We build light carriages that run on two 16 mm shafts, each held up along its full length by a rail.
We need an open linear bearing for them, 50,000 a year, at a middle price.

1. Shaft: 16 h6, ground, about 60 HRC. The support rail is 8 mm wide where it meets the shaft, and its sides spread by no more than 60° in all.
2. Housing: 26 H7 bore in aluminium. The bearing goes in by hand. Two DIN 471 26 × 1.2 circlips hold it, in grooves 1.3 mm wide, 24.9 mm across the root and 24.6 mm over their outer edges. Room for length: 40 mm.
3. A headed screw in the carriage keeps the opening in line with the rail. Its 2.5 mm tip stands 0.6 mm into the bore at the bearing's mid-length. Tell us the angle to drill.
4. Load on each bearing: 200 N straight down onto the shaft, 100 N straight up. The pair of shafts takes any turning load.
5. These loads also apply with shaft and bore up to 0.4° out of line.
6. Play between shaft and carriage: no more than 0.05 mm across the diameter.
7. Travel up to 3 m at up to 2 m/s. Drag no more than 5 N under 200 N.
8. Life: 5,000 km at an average of 100 N downward.
9. Dusty workshops, -20 to 80 °C. Users grease the bearing. Dust on the shaft must be kept out at both ends.
10. Nothing may fall out when the bearing is off its shaft or out of its carriage.
11. Mass no more than 25 g.
12. The maker moulds plastics and forges and grinds small steel parts. Its moulds take side cores only at right angles to each other, and it has no draw bench for special steel sections.

# The design

## What the brief settles

Shaft and bore leave (26 − 16) / 2 = 5 mm for everything between them. Load, tilt and play must all be dealt with in that ring, and the rail takes away its underside.

I count angles from the top, anticlockwise seen from the rear, with the opening centred on 180°. The hard cases are the upward pull, which only the lowest supports can resist, and the 0.4° tilt, which tries to put the whole load on one end.

## Rolling, and round again

| Choice | Alternative | Why it loses |
|---|---|---|
| Rolling balls | Plain resin bush | At a friction of 0.1, 200 N gives 20 N of drag; the limit is 5 N |
| Balls that recirculate | Balls in a travelling cage | The cage moves half the stroke: 1.5 m, in a 40 mm body |
| Four rows, 72° apart | Three rows, 108° apart | The downward 200 N falls on one row, whose worst-case capacity I estimate at 195 N |
| 2.381 mm balls | 3.175 mm balls | With the loop scaled to suit, the return row reaches √(9.59² + 5.6²) + 1.59 = 12.7 mm from the axis, leaving 0.2 mm of a 12.9 mm body |
| Resin body, steel load plates | Steel body | At least 7 g of the bearing is resin; the same volume in steel is about 39 g |
| Crowned plates | Straight-backed plates | At 0.4° the end balls of a row sit 7.2 × tan 0.4° = 0.05 mm out of line, so one end takes the load |

## Four rows beside a rail

The loaded rows stand at 116, 44, −28 and −100°. The worst row load is:

- down: 200 × sin 44° / sin 72° = 146 N
- up: 100 × sin 80° / sin 144° = 168 N

The upward pull governs the plates.

The rows are turned 8° from the symmetric places. Each return row lies 4.2 mm to one side of its loaded row. In the symmetric position the last return track would break 0.2 mm into the rail that holds the retainer's edge. Turned, it has about 1 mm of wall.

The opening is a 72° wedge from the axis, 10.0 mm wide at its narrowest.

## A ball's way round

Each loop lies flat, square to the radius through its loaded row. Moving sideways therefore lifts a ball off the round shaft: on the return row it clears the shaft by √(9.19² + 4.2²) − 1.19 − 8 = 0.9 mm.

The path is 4 × 10.1 + 2π × 2.1 = 53.6 mm long. Twenty-one balls take 50.0 mm, and about 0.8 mm more is lost because they sit on chords in the turns. This leaves 2.8 mm free. A 22nd ball would leave only 0.4 mm.

Up to seven balls in a row are under load at a time. The slot to the shaft is nominally 2.1 mm wide, so a 2.381 mm ball cannot drop through.

The return tracks must be covered, yet open for moulding. So the retainer carries the tracks, open outward, and flats in the sleeve's bore roof them. The same flats key the retainer against turning.

## Plates that roll with the shaft

Ball and plate fill the ring exactly: 2.381 + 2.619 = 5.000 mm. The resin is outside the load path, because the sleeve is 25.8 mm across in a 26 mm bore.

Each plate bears on two ribs ground to one lengthwise arc of 150 mm radius. At 0.4° the contact rolls 150 × 0.00698 = 1.05 mm along the ribs, and the raceway stays parallel to the shaft. The roll brings the plate θ²(150 − 137/2) = 0.004 mm nearer the shaft.

The raceway has a 1.5 mm radius. Its ends open by 0.4 mm over 1.2 mm, so that a ball takes up its load on a ramp. Lugs 5.9 mm wide snap under the edges of a 5.2 mm window.

## Closing the ends

A C-shaped cap snaps into each end of the sleeve with four barbs. It holds a rubber seal and locates the retainer with 0.1 mm of play at each end.

The seal's lip is 0.5 mm a side smaller than the shaft, so that it can follow at full tilt. A cap with a gap in it twists easily, so only a thin lip on the seal's back presses on the retainer.

## Materials and making at 50,000 a year

| Piece | Count | Material | Process and what it asks |
|---|---|---|---|
| Sleeve | 1 | Acetal | Injection moulding; two axial cores, 0.5° draft; one wall of each window leans along its side core |
| Retainer | 1 | Acetal | Injection moulding; one side core per loop |
| Load plate | 4 | 100Cr6 | Wire slug struck in closed dies, hardened to 60 HRC, tumbled, ground; 3° draft, parting at the lugs |
| Ball | 84 | Bearing steel, bought | One size lot in each bearing |
| Seal | 2 | NBR | Pressed in a two-part mould |
| Front and rear cap | 1 each | Acetal | Two-plate mould parting at the barbs' backs, so no side cores |

The side cores stand 90° apart and the rows 72°, so core and row differ by 7 to 29°. One wall of each track and window leans by that angle.

A drawn section would suit the plate, but there is no draw bench. Striking gives its outline, and grinding makes only the raceway and the ribs' crowns.

## Assembly

1. Slide the empty retainer into the sleeve.
2. Seat a seal in each cap and snap both caps in.
3. Turn one window upward, feed 21 balls through it and push them round.
4. Snap in the plate. Repeat for the other three loops.

Plates are sorted by thickness and matched to the ball lot beforehand.

## Check against the brief

| Need | Verdict |
|---|---|
| 1 Rail | Met: about 1 mm clear each side at the rail's neck; 72° against 60° |
| 2 Housing, circlips, length | Met: body 25.8 mm in a 26 mm bore, so it goes in by hand; grooves as given; 36 mm long in 40 mm |
| 3 Screw | Met: drill at 87.7°, which centres the tip between the hole's upright and leaning walls; the hole's floor is 0.8 mm inside the bore, the tip reaches 0.6 mm |
| 4, 5 Load, with tilt | To be tested. A full row is estimated at 345 N, and at 195 N with the free gap in the worst place at full tilt; that gives 195 / 0.73 = 267 N down and 195 / 1.675 = 116 N up |
| 5 Tilt | Met by geometry: the plates rock 0.5° each way, against 0.4° |
| 6 Play | Not met at 80 °C with the widest bore and thinnest shaft, as clearance on the diameter: bore and shaft tolerances use 0.021 + 0.011 = 0.032 mm, leaving 0.018 mm for plates and balls at 20 °C; at 80 °C the aluminium bore outgrows the steel by about that much, which leaves them nothing. Play at 20 °C is to be tested. The carriage can move up and down by 2.2 times the clearance, because the lowest rows stand 144° apart; at 0.05 mm that is 0.11 mm, and the buyer must say whether the limit covers this movement |
| 7 Travel | Met: no end stop |
| 7 Speed, drag | To be tested: 200 × 0.005 = 1 N rolling, plus an estimated 1.0 N from the seals; the preload of a tight fit comes on top and must be worked out |
| 8 Life | To be tested: with an estimated 900 N rating at 50 km, 50 × (900 / 100)³ = 36,000 km |
| 9 Dust | Not met in the worst case; the rest is to be tested. At full tilt shaft, body, cap and seal can stray 0.12 + 0.10 + 0.12 + 0.05 = 0.39 mm. The allowed play of 0.05 mm lets the shaft drop 0.025 / cos 72° = 0.08 mm between the lowest rows, which makes 0.47 mm in all, and the lip follows for 0.5 mm. But the body can also tilt in the 22 mm of bore between the circlips, which turns its 0.10 into up to 0.16 mm at the seal. That makes 0.53 mm, so the lip's 7.5 mm radius must come down before release |
| 9 Temperature | To be tested: drag, seal lips and snaps at −20 and 80 °C |
| 9 Grease | Off the shaft, it reaches the balls through the slots. The model has no port for greasing in place; the buyer must say whether one is needed |
| 10 Nothing falls out | Met by size: slot narrower than a ball; plate lugs keep at least 0.25 mm of catch, cap barbs about 0.35 mm with the cap to one side |
| 11 Mass | Met: about 21 g, against 25 g |
| 12 Maker's limits | Met for side cores, 90° apart, and with no drawn section; who presses the rubber seals must still be settled |
| Middle price | Not costed: tools, pieces and sorting must be priced before release |

The trade-offs I accept, and what stays open:

- **Small balls.** They fit the ring but limit capacity, most of all upward.
- **The free gap.** When it passes through a loaded row, at most six balls carry. This sets the 195 N.
- **Tight fits.** With no play between shaft and bore, full tilt preloads the balls by the 0.004 mm above.
- **Plate thickness.** The play holds only with sorted plates, and the ribs have just 0.2 mm of grinding stock, so the strike must be a precise one. Before release the plates must also be graded to each carriage's measured bore, to keep the play at 80 °C without pinching the balls at −20 °C. The 0.018 mm of expansion over 60 °C becomes 0.030 mm over the full 100 °C, which leaves 0.050 − 0.011 − 0.030 = 0.009 mm for grade steps, plates and balls; whether sorting can hold that must still be checked. Grading costs a gauging step, and bearings can no longer be swapped freely between carriages. The model doesn't yet have the grading: its plates are of a single thickness.
- **Dust.** The long opening stays unsealed. At 0.4° the shaft strays 0.12 mm at the seal, and the play of body, cap, seal and shaft brings this to 0.47 mm. A lip with 0.2 mm of interference would then stand up to 0.27 mm off the shaft. The 0.5 mm it has instead leaves only 0.03 mm to spare, which the body's tilt can use up, and costs drag: in proportion, 0.4 × 0.5 / 0.2 = 1.0 N for the two seals.
- **The screw.** One that is too long presses on the 0.8 mm floor, which lies partly over a return track. With the body to one side only 0.1 mm is left under the tip, so the buyer must confirm the tip's tolerance.

design.py (build123d, millimetres) builds the pieces and their assembly, and ends with product, the parts list, where each made piece names the folder of its shop programs. Its other words: bodies: what moves as one, the first standing still; joins: how the copies of a body hold; joints: a tree, each at 0 in the pose drawn; holds_by: the pair that keeps a setting, or hand, or load; order: each copy with the way it comes from, and how far; show: about six seconds of the product at work; part_of: the larger machine; yearly: how many are made in a year; spec: the ratings, loads, sizes and flows of such a product.

FILE: design.py
"""Open self-aligning linear ball bushing, 16 x 26 x 36. The axis is X; angles run from the top toward -Y."""

from math import asin, ceil, cos, degrees, pi, radians, sin, tan

from build123d import *


# Standard faces
shaft_d = 16  # hardened shaft 16 h6
housing_d = 26  # housing bore 26 H7
length = 36
ring_span, ring_w, ring_root_d = 24.6, 1.3, 24.9  # grooves for circlips DIN 471 26 x 1.2
opening = 72  # degrees, for the shaft's support rail
draft = 0.5
play = 0.1  # a side, between mouldings

# Ball loops: four of five even places, turned so that each return track has room beside its plate
loop_angles = [116 - 72 * k for k in range(4)]
slide_angles = [145 - 90 * k for k in range(4)]  # the moulds' side slides stand square to each other
ball_d = 2.381  # 3/32 inch
ball_pitch = 2.4
row_balls = 9  # from turn to turn, seven of them under load
ball_h = (shaft_d + ball_d) / 2
turn_x, turn_r = 10.1, 2.1  # the return row lies 2 x turn_r beside the loaded one
lap = 4 * turn_x + 2 * pi * turn_r

# Sleeve
sleeve_r, rim_fillet = 12.9, 0.4
sleeve_bore_r, roof_h = 11.4, 10.5  # at mid-length; a flat roofs each loop from the loaded row to the return row
seat_r, shoulder_x = 11.8, 14.1  # for the caps
window_l, window_w = 18.8, 5.2
catch_x, catch_l, catch_w = 15.2, 1.8, 2.9
hole_d, hole_depth, hole_angle = 3, 0.7, 87  # for the 2.5 tip of a locating screw, whose head seats on the housing before the tip bottoms
rail_r, rail_t = 8.5, 0.9
root_r = 12.2  # where the rails end inside the wall

# Retainer
retainer_x, retainer_bore_r = 15.8, 8.15
retainer_r, flat_h = sleeve_bore_r - play, roof_h - play
spigot_r, lead_in = 10.3, 0.5
bed_h = 9.5  # under each plate
track_r, track_slope = 1.3, 30
slot_w, slot_h, slot_x, slot_bend = 2.1, 8.4, 10.2, 55  # narrower than a ball, so that none falls into the bore
slot_tip_x, slot_tip_y, slot_tip_w = 12, 3.3, 0.7

plate_l, plate_w, plate_corner = 18.5, 5, 0.6
plate_draft = 3
rib_r, rib_angle = 1, 7
furrow_h, furrow_r, furrow_depth = 12.45, 2, 0.3
crown_r = 150  # ground along the whole of both ribs, and across them to the housing's bore, so that the plate can roll
crest = 0.2  # what the wheel takes off each round rib, from end to end
rock = 0.5  # degrees either way
plate_h = 9.7  # underside
race_r = 1.5  # the smallest that can be ground
ease_l, ease = 1.2, 0.4  # the raceway's mouths stand clear of the track's roof and walls
race_h = ball_h + ball_d / 2 - race_r
lug_l, lug_w, lug_t = 6, 5.9, 0.15
lug_h = roof_h - 0.2  # outside a housing, the plate can rise until its lugs meet the roof

# Caps and seals
cap_r, cap_bore_r, cap_t, cap_corner = 11.7, 8.8, 0.8, 0.3
pocket_r = 10.6
hook_x = catch_x + catch_l / 2  # the barbs' backs, which the seal presses against the windows' edges
overtravel = 0.25  # between a latched cap and the sleeve's shoulder
skirt_x = shoulder_x + overtravel  # the caps' skirts locate the retainer
barb_h, barb_land = 0.6, 0.4
seal_x = length / 2 - cap_t
seal_gap = seal_x - retainer_x
seal_t = 0.85
back_lip_r, back_lip_root, squeeze = 9.3, 0.6, 0.25  # a soft lip on the retainer's end, light enough not to twist the open cap
nose_l, nose_t = 0.4, 0.3
lip_r, lip_x, lip_w = 7.5, 1.3, 0.3  # the shaft bends it back, and it follows through full tilt and all play

loops = [Rotation(a, 0, 0) for a in loop_angles]
pulls = [Plane(Rotation(a, 0, 0)).z_dir for a in slide_angles]
centre = Pos(0, 0, sleeve_r * cos(radians(opening / 2)))


def lean(depth, angle=draft):
    return depth * tan(radians(angle))


def both_ends(half):
    return [*half, *[(-u, v) for u, v in reversed(half)]]


def make_opening(margin=0):
    """The wedge under the axis that clears the support rail, wider by margin on both sides."""
    apex = margin / sin(radians(opening / 2))
    half_w = lean(length + apex, opening / 2)
    with BuildPart() as wedge:
        with BuildSketch(Plane.YZ):
            Polygon((0, apex), (-half_w, -length), (half_w, -length), align=None)
        extrude(amount=length, both=True)
    return wedge.part


def make_bore():
    """The room in the sleeve: round, with a flat roof over each loop and a seat for each cap."""
    with BuildPart() as bore:
        with BuildSketch(Plane.YZ):
            Circle(sleeve_bore_r)
            with Locations(*[Rotation(0, 0, angle) * Pos(0, roof_h) for angle in loop_angles]):
                Rectangle(housing_d, housing_d, align=(Align.CENTER, Align.MIN), mode=Mode.SUBTRACT)
        extrude(amount=shoulder_x, taper=-draft)
        with BuildSketch(Plane.YZ.offset(shoulder_x)):
            Circle(seat_r)
        extrude(amount=length / 2 - shoulder_x, taper=-draft)
        mirror(about=Plane.YZ)
    return bore.part


def make_sleeve():
    with BuildPart() as sleeve:
        with BuildSketch() as wall:
            Rectangle(length, sleeve_r, align=(Align.CENTER, Align.MIN))
            fillet(wall.vertices().group_by(Axis.Y)[-1], rim_fillet)
            with Locations((0, sleeve_r)), GridLocations(ring_span - ring_w, 0, 2, 1):
                Rectangle(ring_w, 2 * sleeve_r - ring_root_d, mode=Mode.SUBTRACT)
        revolve(axis=Axis.X)
        add(make_bore(), mode=Mode.SUBTRACT)
        # Rails beside the opening hold the retainer's edges
        for side in (-1, 1):
            with BuildSketch(Plane.YZ.rotated((180 + side * opening / 2, 0, 0))):
                with Locations((0, rail_r)):
                    Rectangle(2 * rail_t, root_r - rail_r, align=(Align.CENTER, Align.MIN))
            extrude(amount=shoulder_x, both=True, taper=draft)
        add(make_opening(), mode=Mode.SUBTRACT)
        # Windows for the plates and for the caps' barbs; one wall of each leans along its slide
        with BuildSketch(Plane.XY.offset(roof_h), mode=Mode.PRIVATE) as window:
            Rectangle(window_l, window_w)
        with BuildSketch(Plane.XY.offset(cap_r), mode=Mode.PRIVATE) as catches:
            with Locations((-catch_x, 0), (catch_x, 0)):
                Rectangle(catch_l, catch_w)
        for loop, pull in zip(loops, pulls):
            for sill in (window.sketch, catches.sketch):
                for way in (Plane(loop).z_dir, pull):
                    extrude(loop * sill, amount=window_w, dir=way, mode=Mode.SUBTRACT)
        # Locating hole, with the return track's outer wall under half of its floor; its upper wall leans along the slide
        with BuildPart(mode=Mode.SUBTRACT):
            mouth = Face(Wire.make_circle(hole_d / 2, Plane(Rotation(hole_angle, 0, 0)).offset(sleeve_r)))
            extrude(mouth, amount=-hole_depth)
            extrude(mouth, amount=-hole_d, dir=pulls[1], mode=Mode.INTERSECT)
    return sleeve.part


def make_track(skew):
    """The room of one ball loop: an oval channel, and the slot through which the loaded balls reach the shaft."""
    pull = Plane(Rotation(skew, 0, 0)).z_dir
    wall_h, tip_y = ball_h - lean(track_r, track_slope / 2), slot_tip_y - lean(slot_h + track_r - ball_h, skew)
    with BuildPart() as track:
        with BuildSketch(Plane.YZ.offset(turn_x)):
            with BuildLine():
                floor = CenterArc((0, ball_h), track_r, 180 + track_slope, 180 - 2 * track_slope)
                rim = track_r + lean(roof_h - wall_h, 2 * draft)
                Polyline(floor @ 1, (track_r, wall_h), (rim, roof_h), (-rim, roof_h), (-track_r, wall_h), floor @ 0)
            make_face()
        revolve(axis=Axis((turn_x, turn_r, 0), (0, 0, 1)), revolution_arc=180)
        extrude(track.faces().filter_by(Plane.YZ), amount=turn_x, dir=(-1, 0, 0))
        # The slot follows the turn and tapers away as the balls rise off the shaft, wide enough to leave its lips blunt
        with BuildSketch(Plane(Vector(0, 0, slot_h) + pull * ball_d)):
            with BuildLine():
                Polyline((turn_x, slot_w / 2), (0, slot_w / 2), (0, -slot_w / 2), (slot_x, -slot_w / 2))
                tips = []
                for side, start in ((1, slot_x), (-1, turn_x)):
                    bend = CenterArc((start, turn_r), turn_r + side * slot_w / 2, -90, slot_bend)
                    tips.append(TangentArc(bend @ 1, (slot_tip_x + side * slot_tip_w / 2, tip_y), tangent=bend % 1))
                TangentArc(tips[0] @ 1, tips[1] @ 1, tangent=tips[0] % 1)
            make_face()
        extrude(amount=2 * ball_d, dir=-pull)
        mirror(about=Plane.YZ)
        # One wall of each row leans along the slide
        with BuildSketch(Plane.XY.offset(wall_h)):
            with Locations((0, turn_r)):
                SlotCenterToCenter(2 * turn_x, 2 * (turn_r + track_r) - play / 2)
                SlotCenterToCenter(2 * turn_x, 2 * (turn_r - track_r) + play / 2, mode=Mode.SUBTRACT)
        extrude(amount=ball_d, dir=pull)
        # Bed for the plate, which also cores out the wall beside it
        with Locations((0, 2 * turn_r, bed_h)):
            Box(window_l, housing_d, ball_d, align=(Align.CENTER, Align.MAX, Align.MIN))
    return track.part


def make_retainer():
    stop_x = skirt_x - play
    with BuildPart() as retainer:
        with BuildSketch():
            Polygon((0, retainer_bore_r), (retainer_x, retainer_bore_r + lean(retainer_x)), (retainer_x, spigot_r), (stop_x, spigot_r),
                    (stop_x, retainer_r - lead_in), (stop_x - lead_in, retainer_r), (0, retainer_r), align=None)
        revolve(axis=Axis.X)
        mirror(about=Plane.YZ)
        add(make_opening(rail_t + play), mode=Mode.SUBTRACT)
        # A flat under each roof, with its ball track
        with BuildSketch(*[Plane(loop).offset(flat_h) for loop in loops]):
            Rectangle(length, housing_d)
        extrude(amount=housing_d / 2 - flat_h, mode=Mode.SUBTRACT)
        for loop, angle, slide in zip(loops, loop_angles, slide_angles):
            add(loop * make_track(slide - angle), mode=Mode.SUBTRACT)
    return retainer.part


def crown_outline(margin=0):
    """The plate's back from the bushing's axis outward: one arc, with rounded ends. With a margin it only rounds the blank's ends."""
    with BuildSketch() as outline:
        with Locations((0, housing_d / 2 + margin - crown_r)):
            Circle(crown_r)
        Rectangle(plate_l, housing_d, align=(Align.CENTER, Align.MIN), mode=Mode.INTERSECT)
        fillet(outline.vertices().group_by(Axis.Y)[-1], plate_corner + 2 * margin)
    return outline.sketch


def make_load_plate(stock=0):
    """With stock on the raceway, it is the blank before grinding, and its ribs keep their crests from end to end."""
    end = plate_l / 2
    rib = Vector(housing_d / 2 + crest - rib_r, 0).rotate(Axis.Z, 90 - rib_angle)
    with BuildPart() as plate:
        with BuildSketch(Plane.XY.offset(lug_h)) as plan:
            RectangleRounded(plate_l, plate_w, plate_corner)
        extrude(amount=rib.Y + rib_r + play - lug_h, taper=plate_draft)
        extrude(plan.sketch, amount=plate_h - lug_h, taper=plate_draft)
        # Two ribs with a furrow between them, which follow the crown
        with BuildSketch(Plane.YZ):
            Rectangle(lug_w, rib.Y, align=(Align.CENTER, Align.MIN))
            Rectangle(2 * rib.X, furrow_h + furrow_depth, align=(Align.CENTER, Align.MIN))
            with Locations((0, furrow_h + furrow_r)):
                Circle(furrow_r, mode=Mode.SUBTRACT)
            with Locations(rib, (-rib.X, rib.Y)):
                Circle(rib_r)
        revolve(axis=Axis((0, 0, housing_d / 2 - crown_r), (0, 1, 0)), mode=Mode.INTERSECT)
        # Crown and rounded ends
        revolve(crown_outline(crest + play if stock else 0), axis=Axis.X, mode=Mode.INTERSECT)
        # Ramped lugs at the pivot snap under the window's edges
        with BuildSketch(Plane.YZ):
            Polygon(*both_ends([(window_w / 2, plate_h), (lug_w / 2, lug_h - lug_t), (lug_w / 2, lug_h)]), align=None)
        extrude(amount=lug_l / 2, both=True)
        # Raceway, with a bell mouth at each end
        with BuildSketch(Plane.XY.offset(race_h)):
            Polygon(*both_ends([(end, 0), (end, race_r + ease), (end - ease_l * (1 + stock / ease), race_r - stock)]), align=None)
        revolve(axis=Axis((0, 0, race_h), (1, 0, 0)), mode=Mode.SUBTRACT)
    return plate.part


def make_rear_cap():
    end = length / 2
    with BuildPart() as cap:
        with BuildSketch():
            Polygon((skirt_x, cap_bore_r), (end, cap_bore_r), (end, cap_r - lean(end - hook_x)), (hook_x, cap_r),
                    (skirt_x, cap_r - lean(hook_x - skirt_x)), align=None)
        revolve(axis=Axis.X)
        add(make_opening(), mode=Mode.SUBTRACT)
        fillet(cap.edges().filter_by(Axis.X, tolerance=2 * draft).filter_by_position(Axis.Z, -cap_r, -cap_bore_r / 2), cap_corner)
        # Pocket for the retainer's spigot and the seal
        with BuildPart(mode=Mode.SUBTRACT):
            with BuildSketch(Plane.YZ.offset(skirt_x)):
                Circle(pocket_r)
            extrude(amount=seal_x - skirt_x, taper=draft)
            add(make_opening(rail_t), mode=Mode.SUBTRACT)
        # Ramped barbs
        with BuildSketch(*[Plane(loop * Rotation(90, 0, 0)) for loop in loops]):
            foot, tip = cap_r - play, cap_r + barb_h
            Polygon((skirt_x, foot), (hook_x, foot), (hook_x, tip), (hook_x - barb_land, tip), align=None)
        extrude(amount=catch_w / 2 - 2 * play, both=True)
    return cap.part


def make_front_cap():
    return mirror(make_rear_cap(), about=Plane.YZ)


def make_seal():
    """A wiper, drawn free: its back lip bends on the retainer and holds it against the cap, and its thin lip leans outward on the shaft.
    Like every seal of an open bushing, it leaves the long opening unsealed."""
    back, tip, nose_r, rim_r = seal_gap - seal_t, seal_gap + nose_l, cap_bore_r - play / 2, pocket_r - play
    with BuildPart() as seal:
        with BuildSketch():
            Polygon((lip_x, lip_r), (lip_x + lip_w, lip_r), (back + lip_w, nose_r - nose_t), (tip, nose_r - nose_t), (tip, nose_r),
                    (seal_gap, nose_r), (seal_gap, rim_r), (back, rim_r), (back, nose_r - nose_t), align=None)
            Polygon((back, rim_r - back_lip_root), (back, rim_r), (-squeeze, back_lip_r + lip_w), (-squeeze, back_lip_r), align=None)
        revolve(axis=Axis.X)
        add(make_opening(rail_t + play), mode=Mode.SUBTRACT)
    return seal.part


def make_ball():
    with BuildPart() as ball:
        Sphere(ball_d / 2)
    return ball.part


def on_loop(run):
    """Where a ball lies that has run so far round its loop from the middle of the loaded row."""
    half, run = divmod(run + turn_x, lap / 2)
    straight = min(run, 2 * turn_x)
    turn = Pos(straight - turn_x, 0) * Rotation(0, 0, degrees((run - straight) / turn_r)) * Pos(0, -turn_r)
    return Pos(0, turn_r, ball_h) * Rotation(0, 0, 180 * half) * turn


# The places of a loop, in the order of travel. The one in the middle of the return row stays empty, so that the balls run freely.
row = [k * ball_pitch for k in range(row_balls // 2 + 1)]
quarter = row + [lap / 4 - turn_r * asin(ball_pitch / 2 / turn_r)]
half_lap = quarter + [lap / 2 - run for run in reversed(quarter)]
places = [-run for run in reversed(half_lap[1:-1])] + half_lap[:-1]

if __name__ == "__main__":
    plate, seal, ball = make_load_plate(), make_seal(), make_ball()
    assembly = Compound(children=[
        centre * make_sleeve(),  # Sleeve-1
        centre * make_retainer(),  # Retainer-1
        *[centre * loop * plate for loop in loops],  # Load plate
        *[centre * loop * on_loop(run) * ball for loop in loops for run in places],  # Ball
        *[centre * Rotation(0, 0, spin) * Pos(retainer_x, 0) * seal for spin in (180, 0)],  # Seal
        centre * make_front_cap(),  # Front cap-1
        centre * make_rear_cap(),  # Rear cap-1
    ])

joints, stroke, tilt, filling = [], {}, {}, []
for n, loop in enumerate(loops):
    rocker, pivot = f"Load plate-{n + 1}", Plane(centre * loop * Pos(0, 0, housing_d / 2))
    joints.append({"name": rocker, "type": "hinge", "on": "body", "at": pivot.origin, "axis": pivot.y_dir, "range": [-rock, rock]})
    tilt[rocker] = rock * pivot.z_dir.Z
    balls = {run: f"Ball-{n * len(places) + k + 1}" for k, run in enumerate(places)}
    spot = lambda run: (centre * loop * on_loop(run)).position
    ahead, goal = {}, lap / 2
    for run, name in reversed(balls.items()):
        start, middle, finish = spot(run), spot((run + goal) / 2), spot(goal)
        if (finish - middle).get_angle(middle - start) < 1:
            way = {"type": "slide", "at": start, "axis": (finish - start).normalized(), "range": [0, ball_pitch]}
        else:
            arc = Edge.make_three_point_arc(start, middle, finish)
            way = {"type": "hinge", "at": arc.arc_center, "axis": pivot.z_dir, "range": [0, degrees(arc.length / arc.radius)]}
        joints.append({"name": name, "on": rocker if max(abs(run), abs(goal)) < turn_x else "body", "after": dict(ahead), **way})
        ahead[name], goal = way["range"][1], run
    stroke |= ahead
    # The balls drop through the window and are pushed round the loop, the farthest first; then the plate is snapped in
    for run in sorted(places, key=abs, reverse=True):
        steps = ceil(abs(run))
        moves = [spot(run * (k - 1) / steps) - spot(run * k / steps) for k in range(steps, 0, -1)]
        filling.append({"put": [balls[run]], "path": [*moves, pivot.z_dir * 6]})
    filling.append({"put": [rocker], "from": pivot.z_dir, "travel": 5})

green = "#2c6a42 plastic"
product = {
    "name": "Open self-aligning linear ball bushing 16 x 26 x 36",
    "yearly": 50000,
    "part_of": "linear guide carriage",
    # A row of 7 balls carries 345 N when the middle one reaches 72 N (5300 MPa on the shaft), the plate's bending included.
    "spec": {"size": [length, housing_d, None], "grams": 21},
    "pieces": {
        "Sleeve": {"folder": "sleeve", "material": "acetal (POM)", "finish": green},
        "Retainer": {"folder": "retainer", "material": "acetal (POM)", "finish": green},
        "Load plate": {"folder": "load_plate", "material": "bearing steel 100Cr6", "finish": "steel"},
        "Ball": {"bought": f"BALL {ball_d}"},
        "Seal": {"folder": "seal", "material": "rubber NBR", "finish": "black rubber"},
        "Front cap": {"folder": "front_cap", "material": "acetal (POM)", "finish": green},
        "Rear cap": {"folder": "rear_cap", "material": "acetal (POM)", "finish": green},
    },
    "bodies": {"body": ["Sleeve-1"], **{joint["name"]: [joint["name"]] for joint in joints}},
    "joints": [{**joint, "moves": joint["name"], "holds_by": "load"} for joint in joints],
    "joins": [[copy, "Sleeve-1", "snap"] for copy in ("Front cap-1", "Rear cap-1", *tilt)],
    "order": [
        {"put": ["Sleeve-1"]},
        {"put": ["Retainer-1"], "from": [1, 0, 0], "travel": 40},
        {"group": "front end", "steps": [{"put": ["Front cap-1"]}, {"put": ["Seal-1"], "from": [1, 0, 0], "travel": 8}]},
        {"put": ["@front end"], "from": [-1, 0, 0], "travel": 8},
        {"group": "rear end", "steps": [{"put": ["Rear cap-1"]}, {"put": ["Seal-2"], "from": [-1, 0, 0], "travel": 8}]},
        {"put": ["@rear end"], "from": [1, 0, 0], "travel": 8},
        *filling,
    ],
    "show": [
        *[{"move": move, "seconds": 1.2} for move in (stroke, dict.fromkeys(stroke, 0)) * 2],
        *[{"move": {name: side * angle for name, angle in tilt.items()}, "seconds": 0.4} for side in (1, -1, 0)],
    ],
}
